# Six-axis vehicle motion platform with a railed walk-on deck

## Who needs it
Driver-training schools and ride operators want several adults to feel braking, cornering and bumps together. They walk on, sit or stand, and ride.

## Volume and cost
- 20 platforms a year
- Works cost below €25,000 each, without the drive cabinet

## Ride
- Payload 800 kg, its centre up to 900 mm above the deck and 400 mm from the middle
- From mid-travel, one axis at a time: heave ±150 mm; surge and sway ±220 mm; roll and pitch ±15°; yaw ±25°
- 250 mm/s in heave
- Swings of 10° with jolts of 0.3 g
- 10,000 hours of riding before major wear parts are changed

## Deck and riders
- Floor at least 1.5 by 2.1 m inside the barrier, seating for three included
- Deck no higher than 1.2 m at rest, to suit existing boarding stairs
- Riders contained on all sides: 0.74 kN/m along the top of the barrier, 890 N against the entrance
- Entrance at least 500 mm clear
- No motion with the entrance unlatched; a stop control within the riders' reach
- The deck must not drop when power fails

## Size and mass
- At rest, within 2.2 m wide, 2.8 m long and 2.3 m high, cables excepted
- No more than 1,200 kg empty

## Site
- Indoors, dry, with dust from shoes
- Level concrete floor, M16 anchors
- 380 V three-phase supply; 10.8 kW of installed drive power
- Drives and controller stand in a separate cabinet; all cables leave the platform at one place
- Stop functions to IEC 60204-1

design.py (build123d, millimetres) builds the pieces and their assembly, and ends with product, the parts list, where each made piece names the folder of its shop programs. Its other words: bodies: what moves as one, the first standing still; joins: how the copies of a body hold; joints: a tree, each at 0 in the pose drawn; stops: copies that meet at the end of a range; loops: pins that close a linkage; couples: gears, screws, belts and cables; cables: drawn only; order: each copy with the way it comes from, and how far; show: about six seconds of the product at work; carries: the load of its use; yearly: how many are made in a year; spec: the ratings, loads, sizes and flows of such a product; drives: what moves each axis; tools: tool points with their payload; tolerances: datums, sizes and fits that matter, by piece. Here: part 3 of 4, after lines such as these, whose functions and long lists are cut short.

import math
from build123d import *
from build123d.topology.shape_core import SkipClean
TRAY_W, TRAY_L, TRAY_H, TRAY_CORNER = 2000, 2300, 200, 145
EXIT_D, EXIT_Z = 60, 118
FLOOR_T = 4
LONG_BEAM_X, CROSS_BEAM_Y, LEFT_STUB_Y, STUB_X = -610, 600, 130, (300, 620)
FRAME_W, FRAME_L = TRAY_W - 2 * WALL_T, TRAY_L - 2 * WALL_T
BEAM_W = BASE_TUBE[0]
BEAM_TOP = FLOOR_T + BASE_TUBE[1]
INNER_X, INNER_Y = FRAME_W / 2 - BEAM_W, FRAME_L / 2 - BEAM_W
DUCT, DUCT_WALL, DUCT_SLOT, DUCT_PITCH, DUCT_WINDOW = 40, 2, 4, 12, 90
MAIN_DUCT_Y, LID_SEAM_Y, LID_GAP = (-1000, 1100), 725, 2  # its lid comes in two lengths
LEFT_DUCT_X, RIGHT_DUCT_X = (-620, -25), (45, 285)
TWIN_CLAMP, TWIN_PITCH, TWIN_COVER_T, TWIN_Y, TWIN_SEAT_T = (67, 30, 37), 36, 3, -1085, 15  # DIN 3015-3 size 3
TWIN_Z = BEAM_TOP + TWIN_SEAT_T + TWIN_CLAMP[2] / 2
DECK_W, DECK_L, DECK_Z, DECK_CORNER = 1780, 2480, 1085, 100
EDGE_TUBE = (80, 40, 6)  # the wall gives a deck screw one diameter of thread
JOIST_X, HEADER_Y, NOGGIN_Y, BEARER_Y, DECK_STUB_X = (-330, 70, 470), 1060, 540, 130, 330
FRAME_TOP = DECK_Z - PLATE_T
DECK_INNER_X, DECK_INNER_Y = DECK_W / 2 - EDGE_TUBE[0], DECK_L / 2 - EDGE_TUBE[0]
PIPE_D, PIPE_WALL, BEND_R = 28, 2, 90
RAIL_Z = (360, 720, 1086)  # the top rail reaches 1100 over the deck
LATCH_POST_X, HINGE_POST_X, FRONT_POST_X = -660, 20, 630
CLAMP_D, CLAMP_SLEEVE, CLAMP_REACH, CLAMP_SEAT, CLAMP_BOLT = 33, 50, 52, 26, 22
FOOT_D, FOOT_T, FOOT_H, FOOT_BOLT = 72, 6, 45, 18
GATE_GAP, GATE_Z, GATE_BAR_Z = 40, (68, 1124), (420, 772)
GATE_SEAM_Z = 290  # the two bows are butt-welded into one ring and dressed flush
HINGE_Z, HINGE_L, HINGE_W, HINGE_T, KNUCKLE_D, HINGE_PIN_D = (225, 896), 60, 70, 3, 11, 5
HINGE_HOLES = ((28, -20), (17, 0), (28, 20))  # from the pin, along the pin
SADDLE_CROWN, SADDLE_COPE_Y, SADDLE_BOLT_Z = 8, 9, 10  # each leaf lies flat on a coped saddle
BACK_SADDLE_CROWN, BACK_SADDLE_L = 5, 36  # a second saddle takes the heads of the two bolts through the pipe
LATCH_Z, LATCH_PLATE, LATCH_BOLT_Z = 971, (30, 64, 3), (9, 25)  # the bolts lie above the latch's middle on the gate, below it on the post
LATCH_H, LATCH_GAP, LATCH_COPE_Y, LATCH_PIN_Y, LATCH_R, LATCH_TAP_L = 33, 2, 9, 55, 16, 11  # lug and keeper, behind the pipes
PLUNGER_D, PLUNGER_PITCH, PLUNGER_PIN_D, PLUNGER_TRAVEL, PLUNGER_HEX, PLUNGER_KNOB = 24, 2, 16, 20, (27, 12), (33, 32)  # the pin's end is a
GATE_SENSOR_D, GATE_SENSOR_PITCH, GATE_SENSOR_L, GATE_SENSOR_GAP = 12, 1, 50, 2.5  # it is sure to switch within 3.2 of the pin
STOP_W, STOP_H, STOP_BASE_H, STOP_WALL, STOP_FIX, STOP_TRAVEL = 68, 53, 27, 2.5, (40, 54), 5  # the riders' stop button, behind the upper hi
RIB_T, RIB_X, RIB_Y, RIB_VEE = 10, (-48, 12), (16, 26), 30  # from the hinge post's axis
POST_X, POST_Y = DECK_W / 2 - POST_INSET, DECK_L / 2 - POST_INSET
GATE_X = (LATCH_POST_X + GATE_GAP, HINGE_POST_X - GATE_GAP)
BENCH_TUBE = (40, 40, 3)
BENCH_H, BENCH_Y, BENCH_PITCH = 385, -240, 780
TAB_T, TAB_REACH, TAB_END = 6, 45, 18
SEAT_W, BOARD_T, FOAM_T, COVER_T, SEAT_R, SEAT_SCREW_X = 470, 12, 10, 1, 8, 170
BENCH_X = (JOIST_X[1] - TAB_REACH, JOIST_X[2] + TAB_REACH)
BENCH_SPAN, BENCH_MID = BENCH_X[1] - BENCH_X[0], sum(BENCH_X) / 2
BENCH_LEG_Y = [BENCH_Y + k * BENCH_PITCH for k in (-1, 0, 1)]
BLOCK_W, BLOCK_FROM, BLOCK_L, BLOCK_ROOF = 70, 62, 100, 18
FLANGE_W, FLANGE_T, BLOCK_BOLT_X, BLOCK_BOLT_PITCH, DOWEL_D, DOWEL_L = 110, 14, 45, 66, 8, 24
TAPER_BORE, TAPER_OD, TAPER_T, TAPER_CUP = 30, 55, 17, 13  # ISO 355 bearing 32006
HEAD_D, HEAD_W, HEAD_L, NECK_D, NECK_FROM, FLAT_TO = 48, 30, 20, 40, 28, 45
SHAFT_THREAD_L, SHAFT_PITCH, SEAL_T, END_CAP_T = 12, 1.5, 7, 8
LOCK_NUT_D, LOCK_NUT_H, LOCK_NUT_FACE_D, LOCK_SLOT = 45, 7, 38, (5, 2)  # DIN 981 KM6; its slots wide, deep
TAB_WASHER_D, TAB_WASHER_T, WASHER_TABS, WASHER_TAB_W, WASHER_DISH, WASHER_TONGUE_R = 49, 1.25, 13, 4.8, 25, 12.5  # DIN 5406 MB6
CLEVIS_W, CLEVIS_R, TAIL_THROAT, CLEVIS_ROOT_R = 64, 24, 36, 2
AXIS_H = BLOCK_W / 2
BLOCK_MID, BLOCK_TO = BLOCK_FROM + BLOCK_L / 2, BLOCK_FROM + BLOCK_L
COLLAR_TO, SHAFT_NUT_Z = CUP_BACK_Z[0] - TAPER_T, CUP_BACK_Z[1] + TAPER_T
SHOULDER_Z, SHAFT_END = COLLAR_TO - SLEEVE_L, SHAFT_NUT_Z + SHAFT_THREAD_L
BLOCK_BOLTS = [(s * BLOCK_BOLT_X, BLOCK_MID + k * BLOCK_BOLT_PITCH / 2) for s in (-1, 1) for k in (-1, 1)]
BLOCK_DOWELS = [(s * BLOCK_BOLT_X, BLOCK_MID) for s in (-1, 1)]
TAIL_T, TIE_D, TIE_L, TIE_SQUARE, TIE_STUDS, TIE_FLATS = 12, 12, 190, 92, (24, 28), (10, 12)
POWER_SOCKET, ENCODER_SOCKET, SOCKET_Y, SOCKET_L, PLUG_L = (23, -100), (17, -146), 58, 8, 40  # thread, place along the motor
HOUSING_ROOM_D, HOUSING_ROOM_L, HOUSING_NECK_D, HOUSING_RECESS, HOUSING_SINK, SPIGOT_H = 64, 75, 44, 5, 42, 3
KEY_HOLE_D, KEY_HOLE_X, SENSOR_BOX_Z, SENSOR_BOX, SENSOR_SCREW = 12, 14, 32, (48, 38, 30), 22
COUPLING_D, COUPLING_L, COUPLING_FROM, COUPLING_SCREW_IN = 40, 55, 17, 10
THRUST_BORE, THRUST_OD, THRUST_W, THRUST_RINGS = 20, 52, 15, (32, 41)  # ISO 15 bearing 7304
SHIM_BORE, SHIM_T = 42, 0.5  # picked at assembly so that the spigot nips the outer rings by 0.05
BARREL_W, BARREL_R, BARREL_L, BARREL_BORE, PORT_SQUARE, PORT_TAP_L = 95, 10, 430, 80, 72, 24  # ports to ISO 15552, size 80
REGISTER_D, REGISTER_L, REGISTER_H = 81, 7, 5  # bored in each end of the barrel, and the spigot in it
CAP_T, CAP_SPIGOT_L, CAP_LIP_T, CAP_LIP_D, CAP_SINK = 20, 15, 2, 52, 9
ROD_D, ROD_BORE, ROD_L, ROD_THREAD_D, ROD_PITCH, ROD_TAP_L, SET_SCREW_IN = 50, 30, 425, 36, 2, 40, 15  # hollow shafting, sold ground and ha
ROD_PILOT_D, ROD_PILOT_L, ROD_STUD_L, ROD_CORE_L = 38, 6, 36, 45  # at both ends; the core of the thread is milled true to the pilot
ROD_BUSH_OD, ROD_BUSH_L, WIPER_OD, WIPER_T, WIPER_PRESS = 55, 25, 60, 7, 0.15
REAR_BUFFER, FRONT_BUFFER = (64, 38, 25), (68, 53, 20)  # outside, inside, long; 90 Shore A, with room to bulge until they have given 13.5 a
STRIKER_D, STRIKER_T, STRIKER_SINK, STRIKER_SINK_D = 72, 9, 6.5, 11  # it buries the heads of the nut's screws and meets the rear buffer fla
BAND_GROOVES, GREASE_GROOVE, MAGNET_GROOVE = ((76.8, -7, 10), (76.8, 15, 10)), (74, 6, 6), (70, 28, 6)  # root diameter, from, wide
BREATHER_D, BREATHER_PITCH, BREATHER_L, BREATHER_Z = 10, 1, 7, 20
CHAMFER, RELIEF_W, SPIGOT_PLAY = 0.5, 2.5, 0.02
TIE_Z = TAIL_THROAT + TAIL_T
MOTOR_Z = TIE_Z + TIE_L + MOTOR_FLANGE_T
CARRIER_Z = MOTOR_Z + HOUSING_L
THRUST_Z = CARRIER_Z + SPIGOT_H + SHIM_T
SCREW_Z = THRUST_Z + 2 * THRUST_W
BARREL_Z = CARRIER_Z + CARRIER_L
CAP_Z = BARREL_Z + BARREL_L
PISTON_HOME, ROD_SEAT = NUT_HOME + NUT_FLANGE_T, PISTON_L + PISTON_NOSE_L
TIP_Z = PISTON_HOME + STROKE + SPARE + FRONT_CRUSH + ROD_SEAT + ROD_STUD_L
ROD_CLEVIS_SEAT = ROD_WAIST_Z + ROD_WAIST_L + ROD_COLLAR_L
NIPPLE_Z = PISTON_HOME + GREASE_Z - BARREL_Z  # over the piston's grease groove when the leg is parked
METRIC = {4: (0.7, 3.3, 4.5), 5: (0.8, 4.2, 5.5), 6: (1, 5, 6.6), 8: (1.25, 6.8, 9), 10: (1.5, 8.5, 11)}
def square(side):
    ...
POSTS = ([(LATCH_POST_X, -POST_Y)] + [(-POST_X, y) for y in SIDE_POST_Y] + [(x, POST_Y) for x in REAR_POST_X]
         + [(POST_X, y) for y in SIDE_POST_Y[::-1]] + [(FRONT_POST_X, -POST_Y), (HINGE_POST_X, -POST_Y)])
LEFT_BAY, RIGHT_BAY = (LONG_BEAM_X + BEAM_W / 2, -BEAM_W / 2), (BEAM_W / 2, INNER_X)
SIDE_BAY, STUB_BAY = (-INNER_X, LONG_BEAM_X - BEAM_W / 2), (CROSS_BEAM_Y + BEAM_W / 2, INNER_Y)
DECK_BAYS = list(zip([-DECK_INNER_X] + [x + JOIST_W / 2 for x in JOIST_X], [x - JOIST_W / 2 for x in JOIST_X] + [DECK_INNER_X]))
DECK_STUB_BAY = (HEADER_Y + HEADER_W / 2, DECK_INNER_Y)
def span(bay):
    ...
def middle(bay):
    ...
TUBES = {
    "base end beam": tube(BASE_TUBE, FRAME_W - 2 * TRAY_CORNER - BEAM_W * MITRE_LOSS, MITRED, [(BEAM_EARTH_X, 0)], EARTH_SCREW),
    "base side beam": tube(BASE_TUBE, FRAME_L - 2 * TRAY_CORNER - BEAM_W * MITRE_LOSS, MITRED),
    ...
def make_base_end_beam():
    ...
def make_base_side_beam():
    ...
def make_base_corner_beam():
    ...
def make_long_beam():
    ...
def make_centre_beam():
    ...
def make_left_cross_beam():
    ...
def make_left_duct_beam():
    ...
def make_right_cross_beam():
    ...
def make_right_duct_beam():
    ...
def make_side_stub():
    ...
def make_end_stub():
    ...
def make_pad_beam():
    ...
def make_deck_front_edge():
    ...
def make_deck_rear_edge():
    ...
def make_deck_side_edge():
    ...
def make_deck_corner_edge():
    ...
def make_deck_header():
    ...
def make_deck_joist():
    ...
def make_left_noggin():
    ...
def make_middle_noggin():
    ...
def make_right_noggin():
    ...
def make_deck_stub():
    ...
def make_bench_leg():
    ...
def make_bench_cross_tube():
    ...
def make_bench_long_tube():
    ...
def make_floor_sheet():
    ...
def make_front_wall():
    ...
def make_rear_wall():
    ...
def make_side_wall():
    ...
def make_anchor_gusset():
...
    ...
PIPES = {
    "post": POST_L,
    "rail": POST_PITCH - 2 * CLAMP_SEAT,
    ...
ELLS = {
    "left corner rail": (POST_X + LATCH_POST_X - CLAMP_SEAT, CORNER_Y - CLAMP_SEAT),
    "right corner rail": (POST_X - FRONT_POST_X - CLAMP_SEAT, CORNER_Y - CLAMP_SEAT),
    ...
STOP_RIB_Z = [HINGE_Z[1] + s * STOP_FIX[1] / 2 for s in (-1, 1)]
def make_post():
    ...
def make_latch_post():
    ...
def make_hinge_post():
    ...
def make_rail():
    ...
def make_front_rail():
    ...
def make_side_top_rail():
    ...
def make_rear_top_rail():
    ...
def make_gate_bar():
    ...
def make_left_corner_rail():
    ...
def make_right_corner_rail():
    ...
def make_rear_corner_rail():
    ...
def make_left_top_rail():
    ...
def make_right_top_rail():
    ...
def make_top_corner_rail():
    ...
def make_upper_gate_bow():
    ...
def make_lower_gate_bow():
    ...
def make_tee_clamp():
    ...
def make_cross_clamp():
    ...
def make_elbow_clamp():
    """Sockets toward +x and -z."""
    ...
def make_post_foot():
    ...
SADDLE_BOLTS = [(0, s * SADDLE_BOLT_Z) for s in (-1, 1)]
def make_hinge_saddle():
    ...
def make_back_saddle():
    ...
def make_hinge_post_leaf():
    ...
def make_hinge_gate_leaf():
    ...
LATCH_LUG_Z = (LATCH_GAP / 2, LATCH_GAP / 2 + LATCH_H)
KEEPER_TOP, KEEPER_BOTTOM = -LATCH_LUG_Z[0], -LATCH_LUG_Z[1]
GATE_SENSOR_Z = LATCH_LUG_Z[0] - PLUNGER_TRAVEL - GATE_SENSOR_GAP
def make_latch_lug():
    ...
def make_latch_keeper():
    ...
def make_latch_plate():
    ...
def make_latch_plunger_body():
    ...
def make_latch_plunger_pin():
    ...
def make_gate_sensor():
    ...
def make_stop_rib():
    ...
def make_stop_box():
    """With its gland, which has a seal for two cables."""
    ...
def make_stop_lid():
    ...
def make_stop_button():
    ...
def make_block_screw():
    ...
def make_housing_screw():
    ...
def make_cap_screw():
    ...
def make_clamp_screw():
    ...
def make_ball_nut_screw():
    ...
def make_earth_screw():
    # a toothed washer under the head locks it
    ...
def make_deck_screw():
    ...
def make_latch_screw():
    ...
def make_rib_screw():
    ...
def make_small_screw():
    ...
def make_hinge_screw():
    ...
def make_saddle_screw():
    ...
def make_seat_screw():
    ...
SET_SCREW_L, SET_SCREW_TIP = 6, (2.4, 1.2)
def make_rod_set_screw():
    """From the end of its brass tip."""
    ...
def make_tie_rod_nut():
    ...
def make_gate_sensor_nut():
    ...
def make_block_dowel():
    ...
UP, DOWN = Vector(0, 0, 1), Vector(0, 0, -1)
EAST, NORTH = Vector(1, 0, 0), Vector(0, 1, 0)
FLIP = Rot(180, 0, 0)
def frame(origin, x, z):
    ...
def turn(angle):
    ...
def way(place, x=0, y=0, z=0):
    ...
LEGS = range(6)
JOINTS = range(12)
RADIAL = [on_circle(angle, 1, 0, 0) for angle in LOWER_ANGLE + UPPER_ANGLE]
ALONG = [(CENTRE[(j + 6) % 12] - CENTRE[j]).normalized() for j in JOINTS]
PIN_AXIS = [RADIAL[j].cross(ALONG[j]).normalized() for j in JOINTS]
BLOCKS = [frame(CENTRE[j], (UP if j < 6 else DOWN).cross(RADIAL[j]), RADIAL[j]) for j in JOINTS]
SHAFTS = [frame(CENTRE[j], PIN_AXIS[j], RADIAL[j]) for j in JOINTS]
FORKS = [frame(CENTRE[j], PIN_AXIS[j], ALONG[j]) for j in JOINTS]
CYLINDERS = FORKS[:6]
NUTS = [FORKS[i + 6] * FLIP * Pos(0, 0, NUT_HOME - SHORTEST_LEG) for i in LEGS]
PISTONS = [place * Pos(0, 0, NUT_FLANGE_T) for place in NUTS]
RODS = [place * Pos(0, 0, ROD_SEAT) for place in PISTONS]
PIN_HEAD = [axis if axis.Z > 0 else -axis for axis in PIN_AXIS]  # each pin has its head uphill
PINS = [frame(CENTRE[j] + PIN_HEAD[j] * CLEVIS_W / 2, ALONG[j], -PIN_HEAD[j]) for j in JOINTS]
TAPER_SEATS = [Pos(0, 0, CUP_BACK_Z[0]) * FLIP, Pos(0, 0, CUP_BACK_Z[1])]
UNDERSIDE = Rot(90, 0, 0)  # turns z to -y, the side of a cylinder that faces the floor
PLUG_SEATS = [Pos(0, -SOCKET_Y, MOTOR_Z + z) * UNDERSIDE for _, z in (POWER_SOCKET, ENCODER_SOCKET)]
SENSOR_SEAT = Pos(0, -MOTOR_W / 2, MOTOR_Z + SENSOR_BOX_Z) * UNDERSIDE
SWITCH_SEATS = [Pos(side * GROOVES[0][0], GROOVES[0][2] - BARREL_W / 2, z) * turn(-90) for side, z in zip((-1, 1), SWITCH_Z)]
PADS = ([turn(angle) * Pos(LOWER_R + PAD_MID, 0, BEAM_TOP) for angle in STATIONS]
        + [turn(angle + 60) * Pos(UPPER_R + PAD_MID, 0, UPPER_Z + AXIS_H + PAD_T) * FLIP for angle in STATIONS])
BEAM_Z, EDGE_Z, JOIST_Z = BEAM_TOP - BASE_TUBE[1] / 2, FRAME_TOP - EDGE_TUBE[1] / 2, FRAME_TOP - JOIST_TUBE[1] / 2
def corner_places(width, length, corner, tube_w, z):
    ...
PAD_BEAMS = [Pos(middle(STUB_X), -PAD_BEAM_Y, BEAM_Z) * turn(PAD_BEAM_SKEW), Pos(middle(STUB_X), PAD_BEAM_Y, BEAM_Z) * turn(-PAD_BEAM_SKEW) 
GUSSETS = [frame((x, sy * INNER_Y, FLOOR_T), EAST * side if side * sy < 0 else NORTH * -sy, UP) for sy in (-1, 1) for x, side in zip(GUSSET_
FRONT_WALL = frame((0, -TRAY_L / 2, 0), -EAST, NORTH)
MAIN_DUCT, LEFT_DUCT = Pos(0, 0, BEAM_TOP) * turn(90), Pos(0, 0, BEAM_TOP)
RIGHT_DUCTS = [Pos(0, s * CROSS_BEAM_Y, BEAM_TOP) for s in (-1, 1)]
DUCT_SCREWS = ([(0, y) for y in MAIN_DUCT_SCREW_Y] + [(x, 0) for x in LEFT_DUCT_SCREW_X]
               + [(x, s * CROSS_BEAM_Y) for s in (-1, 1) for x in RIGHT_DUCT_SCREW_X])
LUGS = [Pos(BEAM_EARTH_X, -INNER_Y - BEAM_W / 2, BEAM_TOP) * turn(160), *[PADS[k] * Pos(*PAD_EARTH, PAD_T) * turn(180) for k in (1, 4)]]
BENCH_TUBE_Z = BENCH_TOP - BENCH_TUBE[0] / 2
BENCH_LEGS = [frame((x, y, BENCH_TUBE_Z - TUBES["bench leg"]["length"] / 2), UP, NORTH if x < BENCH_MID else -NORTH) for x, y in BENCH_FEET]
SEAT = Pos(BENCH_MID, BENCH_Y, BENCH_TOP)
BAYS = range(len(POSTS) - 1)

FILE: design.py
BAY_RAIL = ["Left corner rail"] + 5 * ["Rail"] + ["Rear corner rail"] + 3 * ["Rail"] + ["Rear corner rail"] + 5 * ["Rail"] + ["Right corner rail", "Front rail"]
RAIL_WAY = [-EAST] + 6 * [NORTH] + 4 * [EAST] + 6 * [-NORTH] + 2 * [-EAST]  # at each post


def post_at(k, z):
    return Vector(*POSTS[k], DECK_Z + z)


def straight_rails(name):
    return [Plane(post_at(k, z) + RAIL_WAY[k] * CLAMP_SEAT, z_dir=RAIL_WAY[k]).location for z in RAIL_Z[:2] for k in BAYS if BAY_RAIL[k] == name]


def corner_rail(sx, sy, z):
    return frame((sx * POST_X, sy * POST_Y, DECK_Z + z), EAST * -sx, UP * (sx * sy))


GATE = Pos(GATE_X[1], -POST_Y, DECK_Z + GATE_SEAM_Z)
TEES = ([frame(post_at(k, z), RAIL_WAY[k] * s, UP) for z in RAIL_Z[:2] for k, s in ((0, 1), (-1, -1))]
        + [frame(post_at(k, RAIL_Z[2]), DOWN, RAIL_WAY[k]) for k in BAYS[1:]]
        + [frame((x, -POST_Y, DECK_Z + z), EAST * s, UP) for z in GATE_BAR_Z for x, s in zip(GATE_X, (1, -1))])
HINGES = [Pos(HINGE_POST_X - GATE_GAP / 2, -POST_Y - PIPE_D / 2 - SADDLE_CROWN, DECK_Z + z) for z in HINGE_Z]
SADDLES = [Pos(x, -POST_Y, DECK_Z + z) * Rot(0, angle, 0) for x, angle in ((HINGE_POST_X, 0), (GATE_X[1], 180)) for z in HINGE_Z]  # two on the post, two on the gate
BACK_SADDLES = [place * turn(180) for place in SADDLES]
KEEPER, LATCH = [Pos(x, -POST_Y, DECK_Z + LATCH_Z) for x in (LATCH_POST_X, GATE_X[0])]
LATCH_PLATES = [place * Pos(0, -PIPE_D / 2, 0) * UNDERSIDE * turn(angle) for place, angle in ((KEEPER, 0), (LATCH, 180))]
PLUNGER, GATE_SENSOR = LATCH * Pos(0, LATCH_PIN_Y, LATCH_LUG_Z[1]), LATCH * Pos(0, LATCH_PIN_Y, GATE_SENSOR_Z)
STOP = frame((HINGE_POST_X - STOP_FIX[0] / 2, RIB_Y[1] - POST_Y, DECK_Z + HINGE_Z[1]), EAST, NORTH)
STOP_SCREWS = [[STOP * Pos(side * STOP_FIX[0] / 2, s * STOP_FIX[1] / 2, STOP_WALL) for s in (-1, 1)] for side in (1, -1)]  # into the post, into the ribs


def copies(make, places):
    piece = make()
    return [place * piece for place in places]


def each(places, *inside):
    return [place * seat for place in places for seat in inside]


def at_height(places, z):
    return each(places, Pos(0, 0, z))


def pattern(points, z, seat=Pos(0, 0, 0)):
    return [Pos(x, y, z) * seat for x, y in points]


if __name__ == "__main__":
    assembly = Compound(children=[
        *copies(make_floor_sheet, [Pos(0, 0, FLOOR_T) * FLIP, Pos(0, 0, 0)]),  # Floor sheet
        *copies(make_base_end_beam, [turn(a) * Pos(0, -INNER_Y - BEAM_W / 2, BEAM_Z) for a in (0, 180)]),  # Base end beam
        *copies(make_base_side_beam, [turn(a) * Pos(0, -INNER_X - BEAM_W / 2, BEAM_Z) for a in (-90, 90)]),  # Base side beam
        *copies(make_base_corner_beam, corner_places(FRAME_W, FRAME_L, TRAY_CORNER, BEAM_W, BEAM_Z)),  # Base corner beam
        Pos(LONG_BEAM_X, 0, BEAM_Z) * turn(90) * make_long_beam(),  # Long beam-1
        Pos(0, 0, BEAM_Z) * turn(90) * make_centre_beam(),  # Centre beam-1
        *copies(make_left_cross_beam, [Pos(middle(LEFT_BAY), s * CROSS_BEAM_Y, BEAM_Z) for s in (-1, 1)]),  # Left cross beam
        Pos(middle(LEFT_BAY), 0, BEAM_Z) * make_left_duct_beam(),  # Left duct beam-1
        Pos(middle(RIGHT_BAY), 0, BEAM_Z) * make_right_cross_beam(),  # Right cross beam-1
        *copies(make_right_duct_beam, [Pos(middle(RIGHT_BAY), s * CROSS_BEAM_Y, BEAM_Z) for s in (-1, 1)]),  # Right duct beam
        *copies(make_side_stub, [Pos(middle(SIDE_BAY), s * LEFT_STUB_Y, BEAM_Z) for s in (-1, 1)]),  # Side stub
        *copies(make_end_stub, [Pos(x, s * middle(STUB_BAY), BEAM_Z) * turn(90) for s in (-1, 1) for x in STUB_X]),  # End stub
        *copies(make_pad_beam, PAD_BEAMS),  # Pad beam
        *copies(make_anchor_gusset, GUSSETS),  # Anchor gusset
        *copies(make_joint_pad, PADS),  # Joint pad
        FRONT_WALL * make_front_wall(),  # Front wall-1
        turn(180) * FRONT_WALL * make_rear_wall(),  # Rear wall-1
        *copies(make_side_wall, [turn(a) * frame((0, -TRAY_W / 2, 0), -EAST, NORTH) for a in (-90, 90)]),  # Side wall
        FRONT_WALL * Pos(0, EXIT_Z, 0) * make_exit_grommet(),  # Exit grommet-1
        MAIN_DUCT * make_main_duct(),  # Main duct-1
        LEFT_DUCT * make_left_duct(),  # Left duct-1
        *copies(make_right_duct, RIGHT_DUCTS),  # Right duct
        MAIN_DUCT * make_main_duct_lid(),  # Main duct lid-1
        MAIN_DUCT * make_rear_duct_lid(),  # Rear duct lid-1
        LEFT_DUCT * make_left_duct_lid(),  # Left duct lid-1
        *copies(make_right_duct_lid, RIGHT_DUCTS),  # Right duct lid
        Pos(0, TWIN_Y, BEAM_TOP) * make_clamp_seat(),  # Clamp seat-1
        Pos(0, TWIN_Y, BEAM_TOP + TWIN_SEAT_T) * make_bundle_clamp(),  # Bundle clamp-1
        Pos(0, TWIN_Y, TWIN_Z + TWIN_CLAMP[2] / 2 + TWIN_COVER_T) * make_clamp_screw(),  # Clamp screw, thread lock-1
        *copies(make_small_screw, pattern(DUCT_SCREWS, BEAM_TOP + DUCT_WALL)),  # Duct screw, thread lock
        *copies(make_earth_lug, LUGS),  # Earth lug
        *copies(make_earth_screw, at_height(LUGS, LUG_T)),  # Earth screw

        *copies(make_bearing_block, BLOCKS),  # Bearing block
        *copies(make_block_screw, each(BLOCKS, *[Location((x, FLANGE_T - AXIS_H, z), (-90, 0, 0)) for x, z in BLOCK_BOLTS])),  # Block screw, thread lock
        *copies(make_block_dowel, each(BLOCKS, *[Location((x, FLANGE_T - AXIS_H - DOWEL_L, z), (-90, 0, 0)) for x, z in BLOCK_DOWELS])),  # Block dowel
        *copies(make_joint_bearing_cup, each(BLOCKS, *TAPER_SEATS)),  # Joint bearing cup
        *copies(make_joint_bearing_cone, each(SHAFTS, *TAPER_SEATS)),  # Joint bearing cone
        *copies(make_shaft_seal, at_height(BLOCKS, BLOCK_FROM + CHAMFER)),  # Shaft seal
        *copies(make_block_end_cap, at_height(BLOCKS, BLOCK_TO)),  # Block end cap
        *copies(make_swing_shaft, SHAFTS),  # Swing shaft
        *copies(make_seal_sleeve, at_height(SHAFTS, SHOULDER_Z)),  # Seal sleeve
        *copies(make_shaft_tab_washer, at_height(SHAFTS, SHAFT_NUT_Z)),  # Shaft tab washer
        *copies(make_shaft_lock_nut, at_height(SHAFTS, SHAFT_NUT_Z + TAB_WASHER_T)),  # Shaft lock nut
        *copies(make_tilt_bush, each(SHAFTS, *[Location((s * HEAD_W / 2, 0, 0), (0, s * 90, 0)) for s in (-1, 1)])),  # Tilt bush
        *copies(make_tilt_pin, PINS),  # Tilt pin
        *copies(make_circlip, at_height(PINS, PIN_GROOVE_Z + 0.05)),  # Pin circlip

        *copies(make_tail_clevis, CYLINDERS),  # Tail clevis
        *copies(make_tie_rod, each(CYLINDERS, *pattern(square(TIE_SQUARE), TIE_Z))),  # Tie rod
        *copies(make_tie_rod_nut, each(CYLINDERS, *pattern(square(TIE_SQUARE), TAIL_THROAT, FLIP))),  # Tie rod nut
        *copies(make_motor_stator, at_height(CYLINDERS, MOTOR_Z)),  # Servo motor stator
        *copies(make_motor_rotor, at_height(CYLINDERS, MOTOR_Z)),  # Servo motor rotor
        *copies(make_power_plug, each(CYLINDERS, PLUG_SEATS[0])),  # Power plug
        *copies(make_encoder_plug, each(CYLINDERS, PLUG_SEATS[1])),  # Encoder plug
        *copies(make_coupling, at_height(CYLINDERS, MOTOR_Z + COUPLING_FROM)),  # Coupling
        *copies(make_coupling_housing, at_height(CYLINDERS, MOTOR_Z)),  # Coupling housing
        *copies(make_housing_screw, each(CYLINDERS, *pattern(square(PORT_SQUARE), MOTOR_Z + HOUSING_SINK, FLIP))),  # Housing screw, thread lock
        *copies(make_sensor_box, each(CYLINDERS, SENSOR_SEAT)),  # Sensor box

        *copies(make_small_screw, each(each(CYLINDERS, SENSOR_SEAT), *pattern([(0, -SENSOR_SCREW), (0, SENSOR_SCREW)], DUCT_WALL))),  # Sensor box screw, thread lock
        *copies(make_bearing_housing, at_height(CYLINDERS, CARRIER_Z)),  # Bearing housing
        *copies(make_screw_bearing_outer_ring, each(CYLINDERS, Pos(0, 0, THRUST_Z + THRUST_W), Pos(0, 0, THRUST_Z))),  # Screw bearing outer ring
        *copies(make_screw_bearing_inner_ring, each(CYLINDERS, Pos(0, 0, THRUST_Z + THRUST_W), Pos(0, 0, THRUST_Z))),  # Screw bearing inner ring
        *copies(make_bearing_shim, at_height(CYLINDERS, THRUST_Z - SHIM_T)),  # Bearing shim
        *copies(make_screw_lock_nut, each(CYLINDERS, Pos(0, 0, THRUST_Z) * FLIP)),  # Screw lock nut
        *copies(make_ball_screw, at_height(CYLINDERS, SCREW_Z)),  # Ball screw
        *copies(make_screw_key, each(CYLINDERS, Pos(0, 0, SCREW_Z) * KEY_SEAT)),  # Screw key
        *copies(make_screw_tip_ring, at_height(CYLINDERS, TIP_Z)),  # Screw tip ring
        *copies(make_circlip, at_height(CYLINDERS, SCREW_Z + TIP_GROOVE_Z + 0.05)),  # Screw circlip
        *copies(make_rear_buffer, at_height(CYLINDERS, BARREL_Z + REGISTER_H)),  # Rear buffer
        *copies(make_barrel, at_height(CYLINDERS, BARREL_Z)),  # Barrel
        *copies(make_limit_switch, each(CYLINDERS, *SWITCH_SEATS)),  # Limit switch
        *copies(make_grease_nipple, each(CYLINDERS, Pos(0, -BARREL_W / 2, BARREL_Z + NIPPLE_Z) * UNDERSIDE)),  # Grease nipple
        *copies(make_breather, each(CYLINDERS, Pos(0, -BARREL_W / 2, BARREL_Z + BREATHER_Z) * UNDERSIDE)),  # Breather
        *copies(make_front_cap, at_height(CYLINDERS, CAP_Z)),  # Front cap
        *copies(make_cap_screw, each(CYLINDERS, *pattern(square(PORT_SQUARE), CAP_Z + CAP_T - CAP_SINK))),  # Cap screw, thread lock
        *copies(make_rod_bush, at_height(CYLINDERS, CAP_Z - CAP_SPIGOT_L + CAP_LIP_T)),  # Rod bush
        *copies(make_rod_wiper, at_height(CYLINDERS, CAP_Z + CAP_T - WIPER_T)),  # Rod wiper
        *copies(make_front_buffer, at_height(CYLINDERS, CAP_Z - CAP_SPIGOT_L - FRONT_BUFFER[2])),  # Front buffer
        *copies(make_ball_nut, NUTS),  # Ball nut
        *copies(make_striker_ring, each(NUTS, FLIP)),  # Striker ring
        *copies(make_ball_nut_screw, each(NUTS, *pattern(NUT_HOLES, STRIKER_SINK - STRIKER_T, FLIP))),  # Ball nut screw, thread lock
        *copies(make_piston, PISTONS),  # Piston
        *copies(make_magnet_band, at_height(PISTONS, MAGNET_GROOVE[1] + 0.1)),  # Magnet band
        *copies(make_guide_band, each(PISTONS, *[Pos(0, 0, start + 0.1) for _, start, _ in BAND_GROOVES])),  # Guide band
        *copies(make_piston_rod, RODS),  # Piston rod
        *copies(make_rod_set_screw, each(RODS, *[Pos(0, -ROD_THREAD_D / 2, z) * UNDERSIDE for z in SET_SCREW_Z])),  # Rod set screw, thread lock
        *copies(make_rod_clevis, FORKS[6:]),  # Rod clevis

        Pos(0, -DECK_INNER_Y - EDGE_TUBE[0] / 2, EDGE_Z) * make_deck_front_edge(),  # Deck front edge-1
        turn(180) * Pos(0, -DECK_INNER_Y - EDGE_TUBE[0] / 2, EDGE_Z) * make_deck_rear_edge(),  # Deck rear edge-1
        *copies(make_deck_side_edge, [turn(a) * Pos(0, -DECK_INNER_X - EDGE_TUBE[0] / 2, EDGE_Z) for a in (-90, 90)]),  # Deck side edge
        *copies(make_deck_corner_edge, corner_places(DECK_W, DECK_L, DECK_CORNER, EDGE_TUBE[0], EDGE_Z)),  # Deck corner edge
        *copies(make_deck_header, [Pos(0, s * HEADER_Y, JOIST_Z) for s in (-1, 1)]),  # Deck header
        *copies(make_deck_joist, [Pos(x, 0, JOIST_Z) * turn(90) for x in JOIST_X]),  # Deck joist
        *copies(make_left_noggin, [Pos(middle(DECK_BAYS[0]), y, JOIST_Z) for y in (-NOGGIN_Y, 0, NOGGIN_Y)]),  # Left noggin
        *copies(make_middle_noggin, [Pos(middle(bay), y, JOIST_Z) for bay in DECK_BAYS[1:3] for y in (-NOGGIN_Y, 0, NOGGIN_Y)]),  # Middle noggin
        *copies(make_right_noggin, [Pos(middle(DECK_BAYS[3]), y, JOIST_Z) for y in (-NOGGIN_Y, -BEARER_Y, 0, BEARER_Y, NOGGIN_Y)]),  # Right noggin
        *copies(make_deck_stub, [Pos(sx * DECK_STUB_X, sy * middle(DECK_STUB_BAY), EDGE_Z) * turn(90) for sy in (-1, 1) for sx in (-1, 1)]),  # Deck stub
        Pos(0, 0, FRAME_TOP) * make_front_tread_plate(),  # Front tread plate-1
        Pos(0, 0, FRAME_TOP) * make_rear_tread_plate(),  # Rear tread plate-1
        *copies(make_deck_grommet, pattern(DECK_CABLE_HOLES, FRAME_TOP)),  # Deck grommet
        *copies(make_deck_screw, pattern(PLATE_SCREWS, DECK_Z) + pattern(BENCH_SCREWS, DECK_Z + TAB_T) + pattern(FOOT_SCREWS, DECK_Z + FOOT_T)),  # Deck screw, thread lock

        *copies(make_bench_foot, [Pos(x, y, DECK_Z) * turn(0 if x < BENCH_MID else 180) for x, y in BENCH_FEET]),  # Bench foot
        *copies(make_bench_leg, BENCH_LEGS),  # Bench leg
        *copies(make_bench_cross_tube, [frame((BENCH_MID, y, BENCH_TUBE_Z), EAST, NORTH) for y in BENCH_LEG_Y]),  # Bench cross tube
        *copies(make_bench_long_tube, [Pos(x, BENCH_Y + s * BENCH_PITCH / 2, BENCH_TUBE_Z) * turn(90) for s in (-1, 1) for x in BENCH_X]),  # Bench long tube
        SEAT * make_seat_board(),  # Seat board-1
        SEAT * Pos(0, 0, BOARD_T) * make_seat_foam(),  # Seat foam-1
        SEAT * make_seat_cover(),  # Seat cover-1
        *copies(make_seat_screw, each([SEAT], *pattern(SEAT_SCREWS, -BENCH_TUBE[0], FLIP))),  # Seat screw

        *copies(make_post_foot, pattern(POSTS, DECK_Z)),  # Post foot
        Pos(*POSTS[0], DECK_Z + FOOT_T) * make_latch_post(),  # Latch post-1
        *copies(make_post, pattern(POSTS[1:-1], DECK_Z + FOOT_T)),  # Post
        Pos(*POSTS[-1], DECK_Z + FOOT_T) * make_hinge_post(),  # Hinge post-1
        *copies(make_cross_clamp, [frame(post_at(k, z), RAIL_WAY[k], UP) for z in RAIL_Z[:2] for k in BAYS[1:]]),  # Cross clamp
        *copies(make_tee_clamp, TEES),  # Tee clamp
        *copies(make_elbow_clamp, [frame(post_at(k, RAIL_Z[2]), RAIL_WAY[k] * s, UP) for k, s in ((0, 1), (-1, -1))]),  # Elbow clamp
        *copies(make_rail, straight_rails("Rail")),  # Rail
        *copies(make_front_rail, straight_rails("Front rail")),  # Front rail
        *copies(make_left_corner_rail, [corner_rail(-1, -1, z) for z in RAIL_Z[:2]]),  # Left corner rail
        *copies(make_right_corner_rail, [corner_rail(1, -1, z) for z in RAIL_Z[:2]]),  # Right corner rail
        *copies(make_rear_corner_rail, [corner_rail(s, 1, z) for z in RAIL_Z[:2] for s in (-1, 1)]),  # Rear corner rail
        corner_rail(-1, -1, RAIL_Z[2]) * make_left_top_rail(),  # Left top rail-1
        corner_rail(1, -1, RAIL_Z[2]) * make_right_top_rail(),  # Right top rail-1
        *copies(make_top_corner_rail, [corner_rail(s, 1, RAIL_Z[2]) for s in (-1, 1)]),  # Top corner rail
        *copies(make_side_top_rail, [Location((s * POST_X, -PIPES["side top rail"] / 2, DECK_Z + RAIL_Z[2]), (-90, 0, 0)) for s in (-1, 1)]),  # Side top rail
        Location((-PIPES["rear top rail"] / 2, POST_Y, DECK_Z + RAIL_Z[2]), (0, 90, 0)) * make_rear_top_rail(),  # Rear top rail-1

        GATE * make_upper_gate_bow(),  # Upper gate bow-1
        GATE * make_lower_gate_bow(),  # Lower gate bow-1
        *copies(make_gate_bar, [Location((GATE_X[0] + CLAMP_SEAT, -POST_Y, DECK_Z + z), (0, 90, 0)) for z in GATE_BAR_Z]),  # Gate bar
        *copies(make_hinge_saddle, SADDLES),  # Hinge saddle
        *copies(make_back_saddle, BACK_SADDLES),  # Back saddle
        *copies(make_saddle_screw, each(BACK_SADDLES, *[Pos(x, -PIPE_D / 2 - BACK_SADDLE_CROWN, z) * UNDERSIDE for x, z in SADDLE_BOLTS])),  # Saddle screw, thread lock
        *copies(make_hinge_post_leaf, HINGES),  # Hinge post leaf
        *copies(make_hinge_gate_leaf, HINGES),  # Hinge gate leaf
        *copies(make_hinge_screw, [place * Pos(s * x, -HINGE_T, z) * UNDERSIDE for s in (1, -1) for place in HINGES for x, z in HINGE_HOLES]),  # Hinge screw, thread lock
        LATCH * make_latch_lug(),  # Latch lug-1
        KEEPER * make_latch_keeper(),  # Latch keeper-1
        *copies(make_latch_plate, LATCH_PLATES),  # Latch plate
        *copies(make_latch_screw, each(LATCH_PLATES, *[Pos(0, -z, LATCH_PLATE[2]) for z in LATCH_BOLT_Z])),  # Latch screw, thread lock
        PLUNGER * make_latch_plunger_body(),  # Latch plunger body-1
        PLUNGER * make_latch_plunger_pin(),  # Latch plunger pin-1
        GATE_SENSOR * make_gate_sensor(),  # Gate sensor-1
        LATCH * Pos(0, LATCH_PIN_Y, KEEPER_BOTTOM) * FLIP * make_gate_sensor_nut(),  # Gate sensor nut-1
        *copies(make_stop_rib, [Pos(*POSTS[-1], DECK_Z + z - RIB_T / 2) for z in STOP_RIB_Z]),  # Stop rib
        STOP * make_stop_box(),  # Stop box-1
        STOP * make_stop_lid(),  # Stop lid-1
        STOP * make_stop_button(),  # Stop button-1
        *copies(make_rib_screw, STOP_SCREWS[0]),  # Rib screw, nylon patch
        *copies(make_small_screw, STOP_SCREWS[1]),  # Stop box screw, nylon patch
    ])


# ---------------------------------------------------------------- pieces

BLUE, PALE_BLUE = "#0f62b4 paint", "#6f9fc8 paint"
STEEL, ALUMINIUM, BLACK = "mild steel S235", "aluminium 6061-T6", "black paint"


def thread(male, d, pitch, start, end):
    return {"male": male, "d": d, "pitch": pitch, "from": list(start), "to": list(end)}


def axial(male, d, pitch, z0, z1):
    return thread(male, d, pitch, (0, 0, z0), (0, 0, z1))


def made(name, material, finish, **more):
    return {name: {"folder": name.lower().replace(" ", "_"), "material": material, "finish": finish, **more}}


def bought(name, what, material, finish, grams, **more):
    return {name: {"bought": what, "material": material, "finish": finish, "grams": grams, **more}}


MOTOR = "AC servo motor 110 frame, 10 poles, 1.8 kW, 220 V, 8.6 N m, 2000 rpm, 200 long with thermal protector, reinforced 24 V spring-applied brake 24 N m and 17-bit multi-turn absolute encoder"
BALL_SCREW = f"ball screw and nut 25 x 8, thread {SCREW_L} long, 29 kN"  # its supplier machines both ends, and the nut's grease hole, to the drawing
TAPER_BEARING = "taper roller bearing 32006, 30 x 55 x 17"
THRUST_BEARING = "angular contact ball bearing 7304 B-2RS, 20 x 52 x 15, for pairing"
CIRCLIP = "shaft circlip DIN 471 20 x 1.2, groove 19 x 1.3"
GATE_HINGE = "butt hinge 60 x 70 x 3, stainless, 3 screws a leaf"
INDEX_PLUNGER = "index plunger M24x2, pin 16, travel 20, no rest position, spring 15 to 54 N"
STOP_STATION = "emergency stop station 68 x 68, 40 mm head, 2 NC, with M20 gland"
TREAD_PLATE = "rolled five-bar aluminium tread plate 4 mm, EN 1386, cut to size"  # its holes are drilled on the frame, in one with the frame's tap holes
STUD_THREAD = (True, ROD_THREAD_D, ROD_PITCH)

PIECES = {}
for name in [*TUBES, *PIPES, *ELLS, "hinge post", "latch post", "upper gate bow", "lower gate bow", "front wall", "rear wall", "side wall", "anchor gusset", "joint pad", "clamp seat", "bench foot",
             "latch lug", "latch keeper", "latch plate", "stop rib", "hinge saddle", "back saddle"]:
    PIECES |= made(name.capitalize(), "structural steel S355" if name.endswith("post") else STEEL, BLUE)
for entry in (
    made("Floor sheet", STEEL, PALE_BLUE),
    made("Seat board", "plywood", "plywood"),
    made("Seat foam", "foam", "black foam"),
    made("Seat cover", "leather", "black plastic"),
    made("Bearing block", "steel C45", "blackened steel"),
    made("Swing shaft", "alloy steel 42CrMo4", "blackened steel", threads=[axial(True, TAPER_BORE, SHAFT_PITCH, SHAFT_NUT_Z, SHAFT_END)]),
    made("Seal sleeve", "alloy steel 42CrMo4", "bright steel"),
    made("Tilt pin", "alloy steel 42CrMo4", "ground steel"),
    made("Tail clevis", "steel C45", "blackened steel"),
    made("Rod clevis", "steel C45", "blackened steel", threads=[axial(*STUD_THREAD, ROD_CLEVIS_SEAT + STUD_THREAD_FROM, ROD_CLEVIS_SEAT + ROD_STUD_L)]),
    made("Tie rod", "steel C45", "zinc steel", threads=[axial(True, 8, METRIC[8][0], -TIE_STUDS[0], -TIE_RELIEF_W), axial(True, 8, METRIC[8][0], TIE_L + TIE_RELIEF_W, TIE_L + TIE_STUDS[1])]),
    made("Coupling housing", ALUMINIUM, BLACK, threads=[thread(False, 8, METRIC[8][0], (x, y, 0), (x, y, TIE_TAP_L)) for x, y in square(TIE_SQUARE)]),
    made("Bearing housing", ALUMINIUM, BLACK),
    made("Front cap", ALUMINIUM, BLACK),
    made("Barrel", "aluminium 6063-T6", "aluminium"),
    made("Piston", ALUMINIUM, "aluminium", threads=[axial(*STUD_THREAD, ROD_SEAT + STUD_THREAD_FROM, ROD_SEAT + ROD_STUD_L)]),
    made("Striker ring", ALUMINIUM, "aluminium"),
    made("Piston rod", "hardened shaft steel", "chrome", threads=[axial(False, ROD_THREAD_D, ROD_PITCH, ROD_PILOT_L + 2, ROD_TAP_L), axial(False, ROD_THREAD_D, ROD_PITCH, ROD_L - ROD_TAP_L, ROD_L - ROD_PILOT_L - 2)]),
    made("Screw tip ring", "acetal (POM)", "white plastic"),
    made("Rear buffer", "rubber NBR", "black rubber"),
    made("Front buffer", "rubber NBR", "black rubber"),
    bought("Front tread plate", TREAD_PLATE, "aluminium 5052-H32", "aluminium", 24000),
    bought("Rear tread plate", TREAD_PLATE, "aluminium 5052-H32", "aluminium", 24000),
    bought("Servo motor stator", MOTOR, "aluminium and electrical steel", "black paint", 6200,
           threads=[thread(True, d, 1, (0, -SOCKET_Y, z), (0, -SOCKET_Y - SOCKET_L, z)) for d, z in (POWER_SOCKET, ENCODER_SOCKET)]),
    bought("Servo motor rotor", MOTOR, "steel", "bright steel", 2300),
    bought("Power plug", "keyed circular plug M23, 6 pole, 30 A, motor power and brake", "zinc", "black plastic", 90, threads=[axial(False, POWER_SOCKET[0], 1, 0, SOCKET_L)]),
    bought("Encoder plug", "keyed circular plug M17, 9 pole, shielded", "zinc", "black plastic", 45, threads=[axial(False, ENCODER_SOCKET[0], 1, 0, SOCKET_L)]),
    bought("Coupling", "backlash-free jaw coupling with clamp hubs 40 x 55, bores 19 and 17 with keyways, 26 N m", "aluminium", "aluminium", 140),
    bought("Ball screw", BALL_SCREW, "bearing steel", "bright steel", 1780, threads=[axial(True, THRUST_BORE, 1, -SCREW_JOURNAL_L, 1 - 2 * THRUST_W)]),
    bought("Ball nut", BALL_SCREW, "bearing steel", "grey steel", 440),
    bought("Screw bearing outer ring", THRUST_BEARING, "bearing steel 100Cr6", "ground steel", 72),
    bought("Screw bearing inner ring", THRUST_BEARING, "bearing steel 100Cr6", "ground steel", 72),
    bought("Bearing shim", "shim ring 42 x 52 x 0.5, steel, DIN 988", "steel", "bright steel", 2.8),
    bought("Screw lock nut", "self-locking bearing nut M20x1, 32 x 10", "steel", "blackened steel", 34, threads=[axial(False, THRUST_BORE, 1, 0, 10)]),
    bought("Joint bearing cup", TAPER_BEARING, "bearing steel 100Cr6", "ground steel", 55),
    bought("Joint bearing cone", TAPER_BEARING, "bearing steel 100Cr6", "ground steel", 115),
    bought("Shaft lock nut", "slotted bearing nut DIN 981 KM6, M30x1.5, 45 x 7", "steel", "blackened steel", 43, threads=[axial(False, TAPER_BORE, SHAFT_PITCH, 0, LOCK_NUT_H)]),
    bought("Shaft tab washer", "tab washer DIN 5406 MB6, 30 x 49 x 1.25", "steel", "bright steel", 8),
    bought("Shaft seal", "rotary shaft seal 40 x 55 x 7, type A, nbr", "rubber NBR", "black rubber", 14),  # it has a steel insert and a sprung lip, drawn as fitted
    bought("Block end cap", "sealing end cap 55 x 8, nbr on a steel shell", "rubber NBR", "black rubber", 20),  # only its 1 mm skin is rubber, and is squeezed 17%
    bought("Tilt bush", "flanged composite bush 20 x 23 x 11.5, flange 30", "steel and PTFE", "grey steel", 12),
    bought("Rod bush", "wrapped composite bush 50 x 55 x 25", "steel and PTFE", "grey steel", 78),
    bought("Rod wiper", "rod wiper seal 50 x 60 x 7, polyurethane in a steel case", "rubber", "black rubber", 18),
    bought("Guide band", "piston guide strip 9.8 x 1.55 for an 80 mm bore, acetal", "acetal (POM)", "white plastic", 5, flexible=True),
    bought("Magnet band", "split rubber magnet band for an 80 mm piston, 6 wide", "rubber", "dark grey rubber", 20),
    bought("Pin circlip", CIRCLIP, "spring steel", "blackened steel", 1.3),
    bought("Screw circlip", CIRCLIP, "spring steel", "blackened steel", 1.3),
    bought("Screw key", "parallel key DIN6885 A 5 x 5 x 20, steel C45", "steel C45", "bright steel", 3.7),
    bought("Limit switch", "magnetic cylinder switch with slot clamp, for a T-slot, 24 V, normally closed", "PA6", "black plastic", 8),
    bought("Sensor box", "sensor junction box, 2 ways, 24 V", "PA6", "dark grey plastic", 60),
    bought("Grease nipple", "grease nipple DIN 71412 A M6x1", "steel", "zinc steel", 3, threads=[axial(True, 6, 1, 0, -5.5)]),
    bought("Breather", "flat breather plug M10x1 with sintered bronze filter, 13 across flats", "brass", "brass", 6, threads=[axial(True, BREATHER_D, BREATHER_PITCH, 0, -BREATHER_L)]),
    bought("Earth lug", "crimp ring terminal M5, 4-6 mm2, DIN 46234", "copper, tinned", "tin", 1.6),
    bought("Rod set screw, thread lock", "set screw with brass tip M5 x 6, socket 2.5", "steel", "blackened steel", 0.6, threads=[axial(True, 5, METRIC[5][0], SET_SCREW_TIP[1], SET_SCREW_L)]),
    bought("Bundle clamp", "twin clamp DIN 3015-3 size 3 for two 25 mm lines, with cover plate", "PP", "green plastic", 70),
    bought("Deck grommet", "push-in rubber grommet for a 16 mm hole, 4 mm panel", "rubber", "black rubber", 1),
    bought("Exit grommet", "rubber grommet for a 60 mm hole, 3 mm panel", "rubber", "black rubber", 8),
    bought("Main duct", f"slotted wiring duct 40 x 40, {span(MAIN_DUCT_Y)} long", "PVC", "light grey plastic", 560),
    bought("Left duct", f"slotted wiring duct 40 x 40, {span(LEFT_DUCT_X)} long", "PVC", "light grey plastic", 160),
    bought("Right duct", f"slotted wiring duct 40 x 40, {span(RIGHT_DUCT_X)} long", "PVC", "light grey plastic", 65),
    bought("Main duct lid", f"slotted wiring duct 40 x 40, {span(MAIN_DUCT_Y)} long", "PVC", "light grey plastic", 222),
    bought("Rear duct lid", f"slotted wiring duct 40 x 40, {span(MAIN_DUCT_Y)} long", "PVC", "light grey plastic", 48),
    bought("Left duct lid", f"slotted wiring duct 40 x 40, {span(LEFT_DUCT_X)} long", "PVC", "light grey plastic", 75),
    bought("Right duct lid", f"slotted wiring duct 40 x 40, {span(RIGHT_DUCT_X)} long", "PVC", "light grey plastic", 30),
    bought("Tee clamp", "two-shell tee clamp for 28 mm line pipe, with M6 bolt", "steel", BLUE, 170),
    bought("Cross clamp", "two-shell cross clamp for 28 mm line pipe, with M6 bolts", "steel", BLUE, 260),
    bought("Elbow clamp", "two-shell elbow clamp for 28 mm line pipe, with M6 bolts", "steel", BLUE, 200),
    bought("Post foot", "flanged foot clamp for 28 mm line pipe", "steel", BLUE, 290),
    bought("Hinge post leaf", GATE_HINGE, "stainless steel 304", "stainless steel", 75),
    bought("Hinge gate leaf", GATE_HINGE, "stainless steel 304", "stainless steel", 56),
    bought("Latch plunger body", INDEX_PLUNGER, "steel", "zinc steel", 105, threads=[axial(True, PLUNGER_D, PLUNGER_PITCH, -1, -LATCH_H)]),
    bought("Latch plunger pin", INDEX_PLUNGER, "steel pin, blackened, with a pa6 knob", "black plastic", 130),
    bought("Gate sensor", "fail-safe inductive sensor M12x1, flush, 4 mm, 24 V, two safety outputs, with its cable", "brass, nickel plated", "bright steel", 35,
           threads=[axial(True, GATE_SENSOR_D, GATE_SENSOR_PITCH, 0, -GATE_SENSOR_L)]),
    bought("Stop box", STOP_STATION, "ABS", "dark grey plastic", 85),
    bought("Stop lid", STOP_STATION, "ABS", "yellow plastic", 54),
    bought("Stop button", STOP_STATION, "PA6", "red plastic", 14),
):
    PIECES |= entry
for name, size in {"Block screw, thread lock": "ISO4762 M10x25", "Block dowel": "ISO2338 8x24", "Housing screw, thread lock": "ISO4762 M8x100", "Cap screw, thread lock": "ISO4762 M8x30", "Ball nut screw, thread lock": "ISO4762 M6x25",
                   "Clamp screw, thread lock": "ISO4762 M8x50", "Tie rod nut": "ISO7040 M8", "Deck screw, thread lock": "ISO7380 M6x16", "Duct screw, thread lock": "ISO7045 M4x8", "Sensor box screw, thread lock": "ISO7045 M4x8",
                   "Earth screw": "ISO4762 M5x10", "Hinge screw, thread lock": "ISO7380 M5x10", "Saddle screw, thread lock": "ISO7380 M5x40", "Seat screw": "TAPPING 4.2x50",
                   "Latch screw, thread lock": "ISO7380 M6x40", "Gate sensor nut": "ISO4035 M12x1", "Rib screw, nylon patch": "ISO7045 M4x20", "Stop box screw, nylon patch": "ISO7045 M4x8"}.items():
    PIECES[name] = {"bought": size}


# ---------------------------------------------------------------- joins and order of assembly

def one(name, index=0):
    return f"{name}-{index + 1}"


def some(name, count, unit=0):
    """The copies of a piece that belong to one joint, leg or level."""
    return [one(name, unit * count + k) for k in range(count)]


def put(what, direction, travel):
    return {"put": [what] if isinstance(what, str) else list(what), "from": [round(v, 5) for v in direction], "travel": travel}


def lead_in(what, *moves):
    """Pieces that come by several straight moves, listed from their place outward."""
    return {"put": list(what), "path": [[round(v, 3) for v in move] for move in moves]}


def first(*what):
    return {"put": list(what)}


def group(name, steps):
    return {"group": name, "steps": steps}


def joined(kind, copy, *others):
    return [[copy, other, kind] for other in others]


def ring_welds(corner, front, rear, side):
    left, right = some(side, 2)
    return [weld for k, pair in enumerate(((front, left), (front, right), (rear, right), (rear, left))) for weld in joined("weld", one(corner, k), *pair)]


# All welds are MAG fillets and butts, made before the paint
END_BEAMS, SIDE_BEAMS, CROSS_BEAMS = some("Base end beam", 2), some("Base side beam", 2), some("Right duct beam", 2)
JOINS = ring_welds("Base corner beam", *END_BEAMS, "Base side beam")
for k in (0, 1):
    JOINS += joined("weld", one("Floor sheet", k), END_BEAMS[k], *SIDE_BEAMS, "Long beam-1", "Centre beam-1", CROSS_BEAMS[k], one("Left cross beam", k))
    JOINS += joined("weld", END_BEAMS[k], "Long beam-1", "Centre beam-1", *some("End stub", 2, k))
    JOINS += joined("weld", one("Left cross beam", k), "Long beam-1", "Centre beam-1")
    JOINS += joined("weld", CROSS_BEAMS[k], "Centre beam-1", SIDE_BEAMS[1], *some("End stub", 2, k))
    JOINS += joined("weld", one("Side stub", k), SIDE_BEAMS[0], "Long beam-1", "Joint pad-3")
    JOINS += joined("weld", one("Pad beam", k), *some("End stub", 2, k))
    JOINS += joined("weld", one("Joint pad", k), one("Pad beam", k), *some("End stub", 2, k))
    JOINS += joined("weld", one("Floor sheet", k), *some("Anchor gusset", 3, k))
    JOINS += joined("weld", ("Front wall-1", "Rear wall-1")[k], END_BEAMS[k], *some("Side wall", 2))
    JOINS += joined("weld", one("Side wall", k), SIDE_BEAMS[k])
JOINS += joined("weld", "Left duct beam-1", "Long beam-1", "Centre beam-1") + joined("weld", "Right cross beam-1", "Centre beam-1", SIDE_BEAMS[1])
# The legs lever up the left pad's outer edge, which lies beyond its stubs: that edge and both ends are welded to the side beam, and dressed flush before the wall goes on
JOINS += joined("weld", "Joint pad-3", SIDE_BEAMS[0])
JOINS += joined("weld", "Clamp seat-1", "Centre beam-1") + joined("snap", "Exit grommet-1", "Front wall-1")

DECK_ENDS, DECK_SIDES, JOISTS = ["Deck front edge-1", "Deck rear edge-1"], some("Deck side edge", 2), some("Deck joist", 3)
JOINS += ring_welds("Deck corner edge", *DECK_ENDS, "Deck side edge")
for k in (0, 1):
    JOINS += joined("weld", one("Deck header", k), *DECK_SIDES, *JOISTS, *some("Deck stub", 2, k)) + joined("weld", DECK_ENDS[k], *some("Deck stub", 2, k))
NOGGINS = [some("Left noggin", 3), some("Middle noggin", 3), some("Middle noggin", 3, 1), some("Right noggin", 5)]
for bay, ends in zip(NOGGINS, zip([DECK_SIDES[0], *JOISTS], [*JOISTS, DECK_SIDES[1]])):
    for end in ends:
        JOINS += joined("weld", end, *bay)
JOINS += joined("weld", "Joint pad-4", *NOGGINS[3][1:4])
JOINS += joined("weld", "Joint pad-5", JOISTS[0], NOGGINS[0][2], NOGGINS[1][2]) + joined("weld", "Joint pad-6", JOISTS[0], NOGGINS[0][0], NOGGINS[1][0])

for k in range(6):
    JOINS += joined("weld", one("Bench leg", k), one("Bench foot", k), one("Bench cross tube", k // 2))
for k in range(4):
    JOINS += joined("weld", one("Bench long tube", k), one("Bench leg", k), one("Bench leg", k + 2))
JOINS += joined("glue", "Seat board-1", "Seat foam-1", "Seat cover-1")  # the cover is also turned under the board and stapled

ORDER = [
    first("Floor sheet-1"), put("Floor sheet-2", UP, 20), put(END_BEAMS + SIDE_BEAMS, UP, 100), put(some("Base corner beam", 4), UP, 100),
    put(["Long beam-1", "Centre beam-1"], UP, 100),
    put([*some("Left cross beam", 2), "Left duct beam-1", "Right cross beam-1", *CROSS_BEAMS, *some("Side stub", 2)], UP, 100),
    put(some("End stub", 4), UP, 100), put(some("Pad beam", 2), UP, 100), put(some("Anchor gusset", 6), UP, 100), put(some("Joint pad", 3) + ["Clamp seat-1"], UP, 30),
    put(["Front wall-1", "Rear wall-1"], UP, 220), put(some("Side wall", 2), UP, 220), put("Exit grommet-1", -NORTH, 20),
    put(["Main duct-1", "Left duct-1", *some("Right duct", 2), "Bundle clamp-1"], UP, 130), put(some("Duct screw, thread lock", len(DUCT_SCREWS)) + ["Clamp screw, thread lock-1"], UP, 130),
    put(["Main duct lid-1", "Rear duct lid-1", "Left duct lid-1", *some("Right duct lid", 2)], UP, 130),  # the lids and the clamp close once the cables are laid, at the very end
    put(some("Earth lug", 2), UP, 130), put(some("Earth screw", 2), UP, 130),
]
BODIES = {"base": [], "deck": []}


def thrust_bearing(i, k):
    return [one("Screw bearing outer ring", 2 * i + k), one("Screw bearing inner ring", 2 * i + k)]


def joint_name(j):
    return f"{'lower' if j < 6 else 'upper'} %s {j % 6 + 1}"

def pin_steps(j):
    clear, aside = UP * (900 if j < 6 else 100), Vector(-PIN_HEAD[j].X, -PIN_HEAD[j].Y).normalized() * 60
    return [lead_in([one("Tilt pin", j)], PIN_HEAD[j] * (PIN_L + 26), clear), lead_in([one("Pin circlip", j)], PIN_HEAD[j] * -8, aside, clear)]


# Each block is screwed to its pad on the bench, and the dowel holes are reamed through both; at assembly the dowels go in after the screws
for j in JOINTS:
    block, shaft, out = one("Bearing block", j), one("Swing shaft", j), RADIAL[j]
    cups, cones, dowels = some("Joint bearing cup", 2, j), some("Joint bearing cone", 2, j), some("Block dowel", 2, j)
    JOINS += joined("press", block, *cups, one("Shaft seal", j), one("Block end cap", j), *dowels)  # m6 dowels in H7 holes, drawn nominal
    JOINS += joined("snap", one("Pin circlip", j), one("Tilt pin", j))  # the pin is free in its clevis, and goes with it by friction
    JOINS += joined("press", shaft, cones[0], *some("Tilt bush", 2, j))  # the rear cone slides, so that the lock nut sets the preload
    BODIES[joint_name(j) % "shaft"] = [shaft, *cones, *some("Tilt bush", 2, j), one("Seal sleeve", j), one("Shaft tab washer", j), one("Shaft lock nut", j)]
    BODIES["base" if j < 6 else "deck"] += [block, *cups, one("Shaft seal", j), one("Block end cap", j), *dowels, *some("Block screw, thread lock", 4, j)]
    ORDER += [
        group(joint_name(j) % "block", [first(block), put(cups[0], -out, 30), put(cups[1], out, 45)]),
        group(joint_name(j) % "joint", [
            first(shaft), put(one("Tilt bush", 2 * j), -PIN_AXIS[j], 15), put(one("Tilt bush", 2 * j + 1), PIN_AXIS[j], 15), put(one("Seal sleeve", j), out, 95), put(one("Shaft seal", j), out, 95),
            put(cones[0], out, 85), put(f"@{joint_name(j) % 'block'}", out, 95), put(cones[1], out, 45), put(one("Shaft tab washer", j), out, 25), put(one("Shaft lock nut", j), out, 25),
            put(one("Block end cap", j), out, 10)])]
ORDER += [put([f"@{joint_name(j) % 'joint'}" for j in LEGS], UP, 120), put(some("Block screw, thread lock", 24), UP, 120), put(some("Block dowel", 12), UP, 120)]

for i in LEGS:
    def c(name):
        return one(name, i)

    w, under, side = ALONG[i], way(CYLINDERS[i], y=-1), PIN_AXIS[i]
    JOINS += joined("press", c("Ball screw"), *some("Screw bearing inner ring", 2, i))  # the outer rings slide in and are clamped; the k5 journal is drawn nominal
    JOINS += joined("press", c("Front cap"), c("Rod bush"), c("Rod wiper")) + joined("glue", c("Front cap"), c("Front buffer")) + joined("glue", c("Bearing housing"), c("Rear buffer"))
    JOINS += joined("clamp", c("Coupling"), c("Ball screw"), c("Servo motor rotor")) + joined("clamp", c("Barrel"), *some("Limit switch", 2, i))
    JOINS += joined("snap", c("Screw circlip"), c("Ball screw"))
    BODIES[f"cylinder {i + 1}"] = [
        *map(c, ("Tail clevis", "Tilt pin", "Pin circlip", "Servo motor stator", "Power plug", "Encoder plug", "Coupling housing", "Sensor box", "Bearing housing", "Rear buffer", "Barrel",
                 "Bearing shim", "Grease nipple", "Breather", "Front cap", "Rod bush", "Rod wiper", "Front buffer")),
        *[n for name in ("Tie rod", "Tie rod nut", "Housing screw, thread lock", "Cap screw, thread lock") for n in some(name, 4, i)],
        *[n for name in ("Sensor box screw, thread lock", "Screw bearing outer ring", "Limit switch") for n in some(name, 2, i)]]
    BODIES[f"screw {i + 1}"] = [*map(c, ("Ball screw", "Servo motor rotor", "Coupling", "Screw key", "Screw lock nut", "Screw tip ring", "Screw circlip")), *some("Screw bearing inner ring", 2, i)]
    BODIES[f"rod {i + 1}"] = [*map(c, ("Ball nut", "Striker ring", "Piston", "Magnet band", "Piston rod", "Rod clevis")), *some("Guide band", 2, i), *some("Ball nut screw, thread lock", 6, i),
                              *some("Rod set screw, thread lock", 2, i), one("Tilt pin", i + 6), one("Pin circlip", i + 6)]
    ORDER += [
        group(f"front cap {i + 1}", [first(c("Front cap")), put(c("Rod bush"), w, 55), put(c("Rod wiper"), w, 10), put(c("Front buffer"), -w, 10)]),
        group(f"leg {i + 1}", [
            first(c("Ball screw"), c("Ball nut")), put(c("Piston"), w, 420), put(c("Striker ring"), -w, 180), put(some("Ball nut screw, thread lock", 6, i), -w, 30),
            {"put": [c("Magnet band"), *some("Guide band", 2, i)], "in_place": "opened"},
            put(c("Screw tip ring"), w, 20), put(c("Screw circlip"), w, 10), put(c("Piston rod"), w, 350), put(one("Rod set screw, thread lock", 2 * i), way(RODS[i], y=-1), 10),
            put(c("Rear buffer"), -w, 110), put(c("Bearing housing"), -w, 80), put(thrust_bearing(i, 0), -w, 75), put(thrust_bearing(i, 1), -w, 60),
            put(c("Screw lock nut"), -w, 45), put(c("Bearing shim"), -w, 45), put(c("Screw key"), side, 15), put(c("Coupling"), -w, 30),
            put(c("Barrel"), w, 620), put(one("Limit switch", 2 * i), w, 380), put(one("Limit switch", 2 * i + 1), w, 80), put(c("Coupling housing"), -w, 80), put(some("Housing screw, thread lock", 4, i), -w, 150),
            put(f"@front cap {i + 1}", w, 230), put(some("Cap screw, thread lock", 4, i), w, 40), put(c("Rod clevis"), w, 45), put(one("Rod set screw, thread lock", 2 * i + 1), way(RODS[i], y=-1), 10),
            put([c("Servo motor stator"), c("Servo motor rotor")], -w, 50), put(some("Tie rod", 4, i), -w, 220), put(c("Tail clevis"), -w, 30), put(some("Tie rod nut", 4, i), -w, 15),
            put([c("Sensor box"), c("Grease nipple"), c("Breather"), c("Power plug"), c("Encoder plug")], under, 15), put(some("Sensor box screw, thread lock", 2, i), under, 40)]),
        put(f"@leg {i + 1}", w, 60), *pin_steps(i), put(f"@{joint_name(i + 6) % 'joint'}", w, 60), *pin_steps(i + 6),
    ]

DECK_FRAME = [DECK_ENDS + DECK_SIDES, some("Deck corner edge", 4), some("Deck header", 2), JOISTS + some("Deck stub", 4), [n for bay in NOGGINS for n in bay], some("Joint pad", 3, 1)]
BENCH = [some("Bench foot", 6), some("Bench leg", 6), some("Bench cross tube", 3), some("Bench long tube", 4)]
PLATES, CUSHION = ["Front tread plate-1", "Rear tread plate-1"], ["Seat board-1", "Seat foam-1", "Seat cover-1"]
ALL_POSTS = ["Latch post-1", *some("Post", len(POSTS) - 2), "Hinge post-1"]
DECK_SCREWS = some("Deck screw, thread lock", len(PLATE_SCREWS + BENCH_SCREWS + FOOT_SCREWS))
ORDER += [
    group("deck frame", [first(*DECK_FRAME[0]), *[put(step, DOWN, 70) for step in DECK_FRAME[1:]], put("Earth lug-3", DOWN, 10), put("Earth screw-3", DOWN, 15)]),
    put("@deck frame", UP, 100),  # by crane, on to trestles; one leg at a time is then swung up and run out until its block lies on the pad
    *[lead_in(some(name, count, j), DOWN * 100, RADIAL[j] * 900) for j in JOINTS[6:] for name, count in (("Block screw, thread lock", 4), ("Block dowel", 2))],
    put(PLATES, UP, 20), put(DECK_SCREWS[:len(PLATE_SCREWS)] + some("Deck grommet", 2), UP, 30),
    group("bench", [first(*BENCH[0]), put(BENCH[1], UP, 20), put(BENCH[2], UP, 50), put(BENCH[3], UP, 50), *[put(n, UP, 30) for n in CUSHION], put(some("Seat screw", 6), DOWN, 60)]),
    put("@bench", UP, 20), lead_in(DECK_SCREWS[len(PLATE_SCREWS):-len(FOOT_SCREWS)], UP * 40, NORTH * -DECK_L),
    put(some("Post foot", len(POSTS)), UP, 20), put(DECK_SCREWS[-len(FOOT_SCREWS):], UP, 70), put(ALL_POSTS, UP, 50),
]
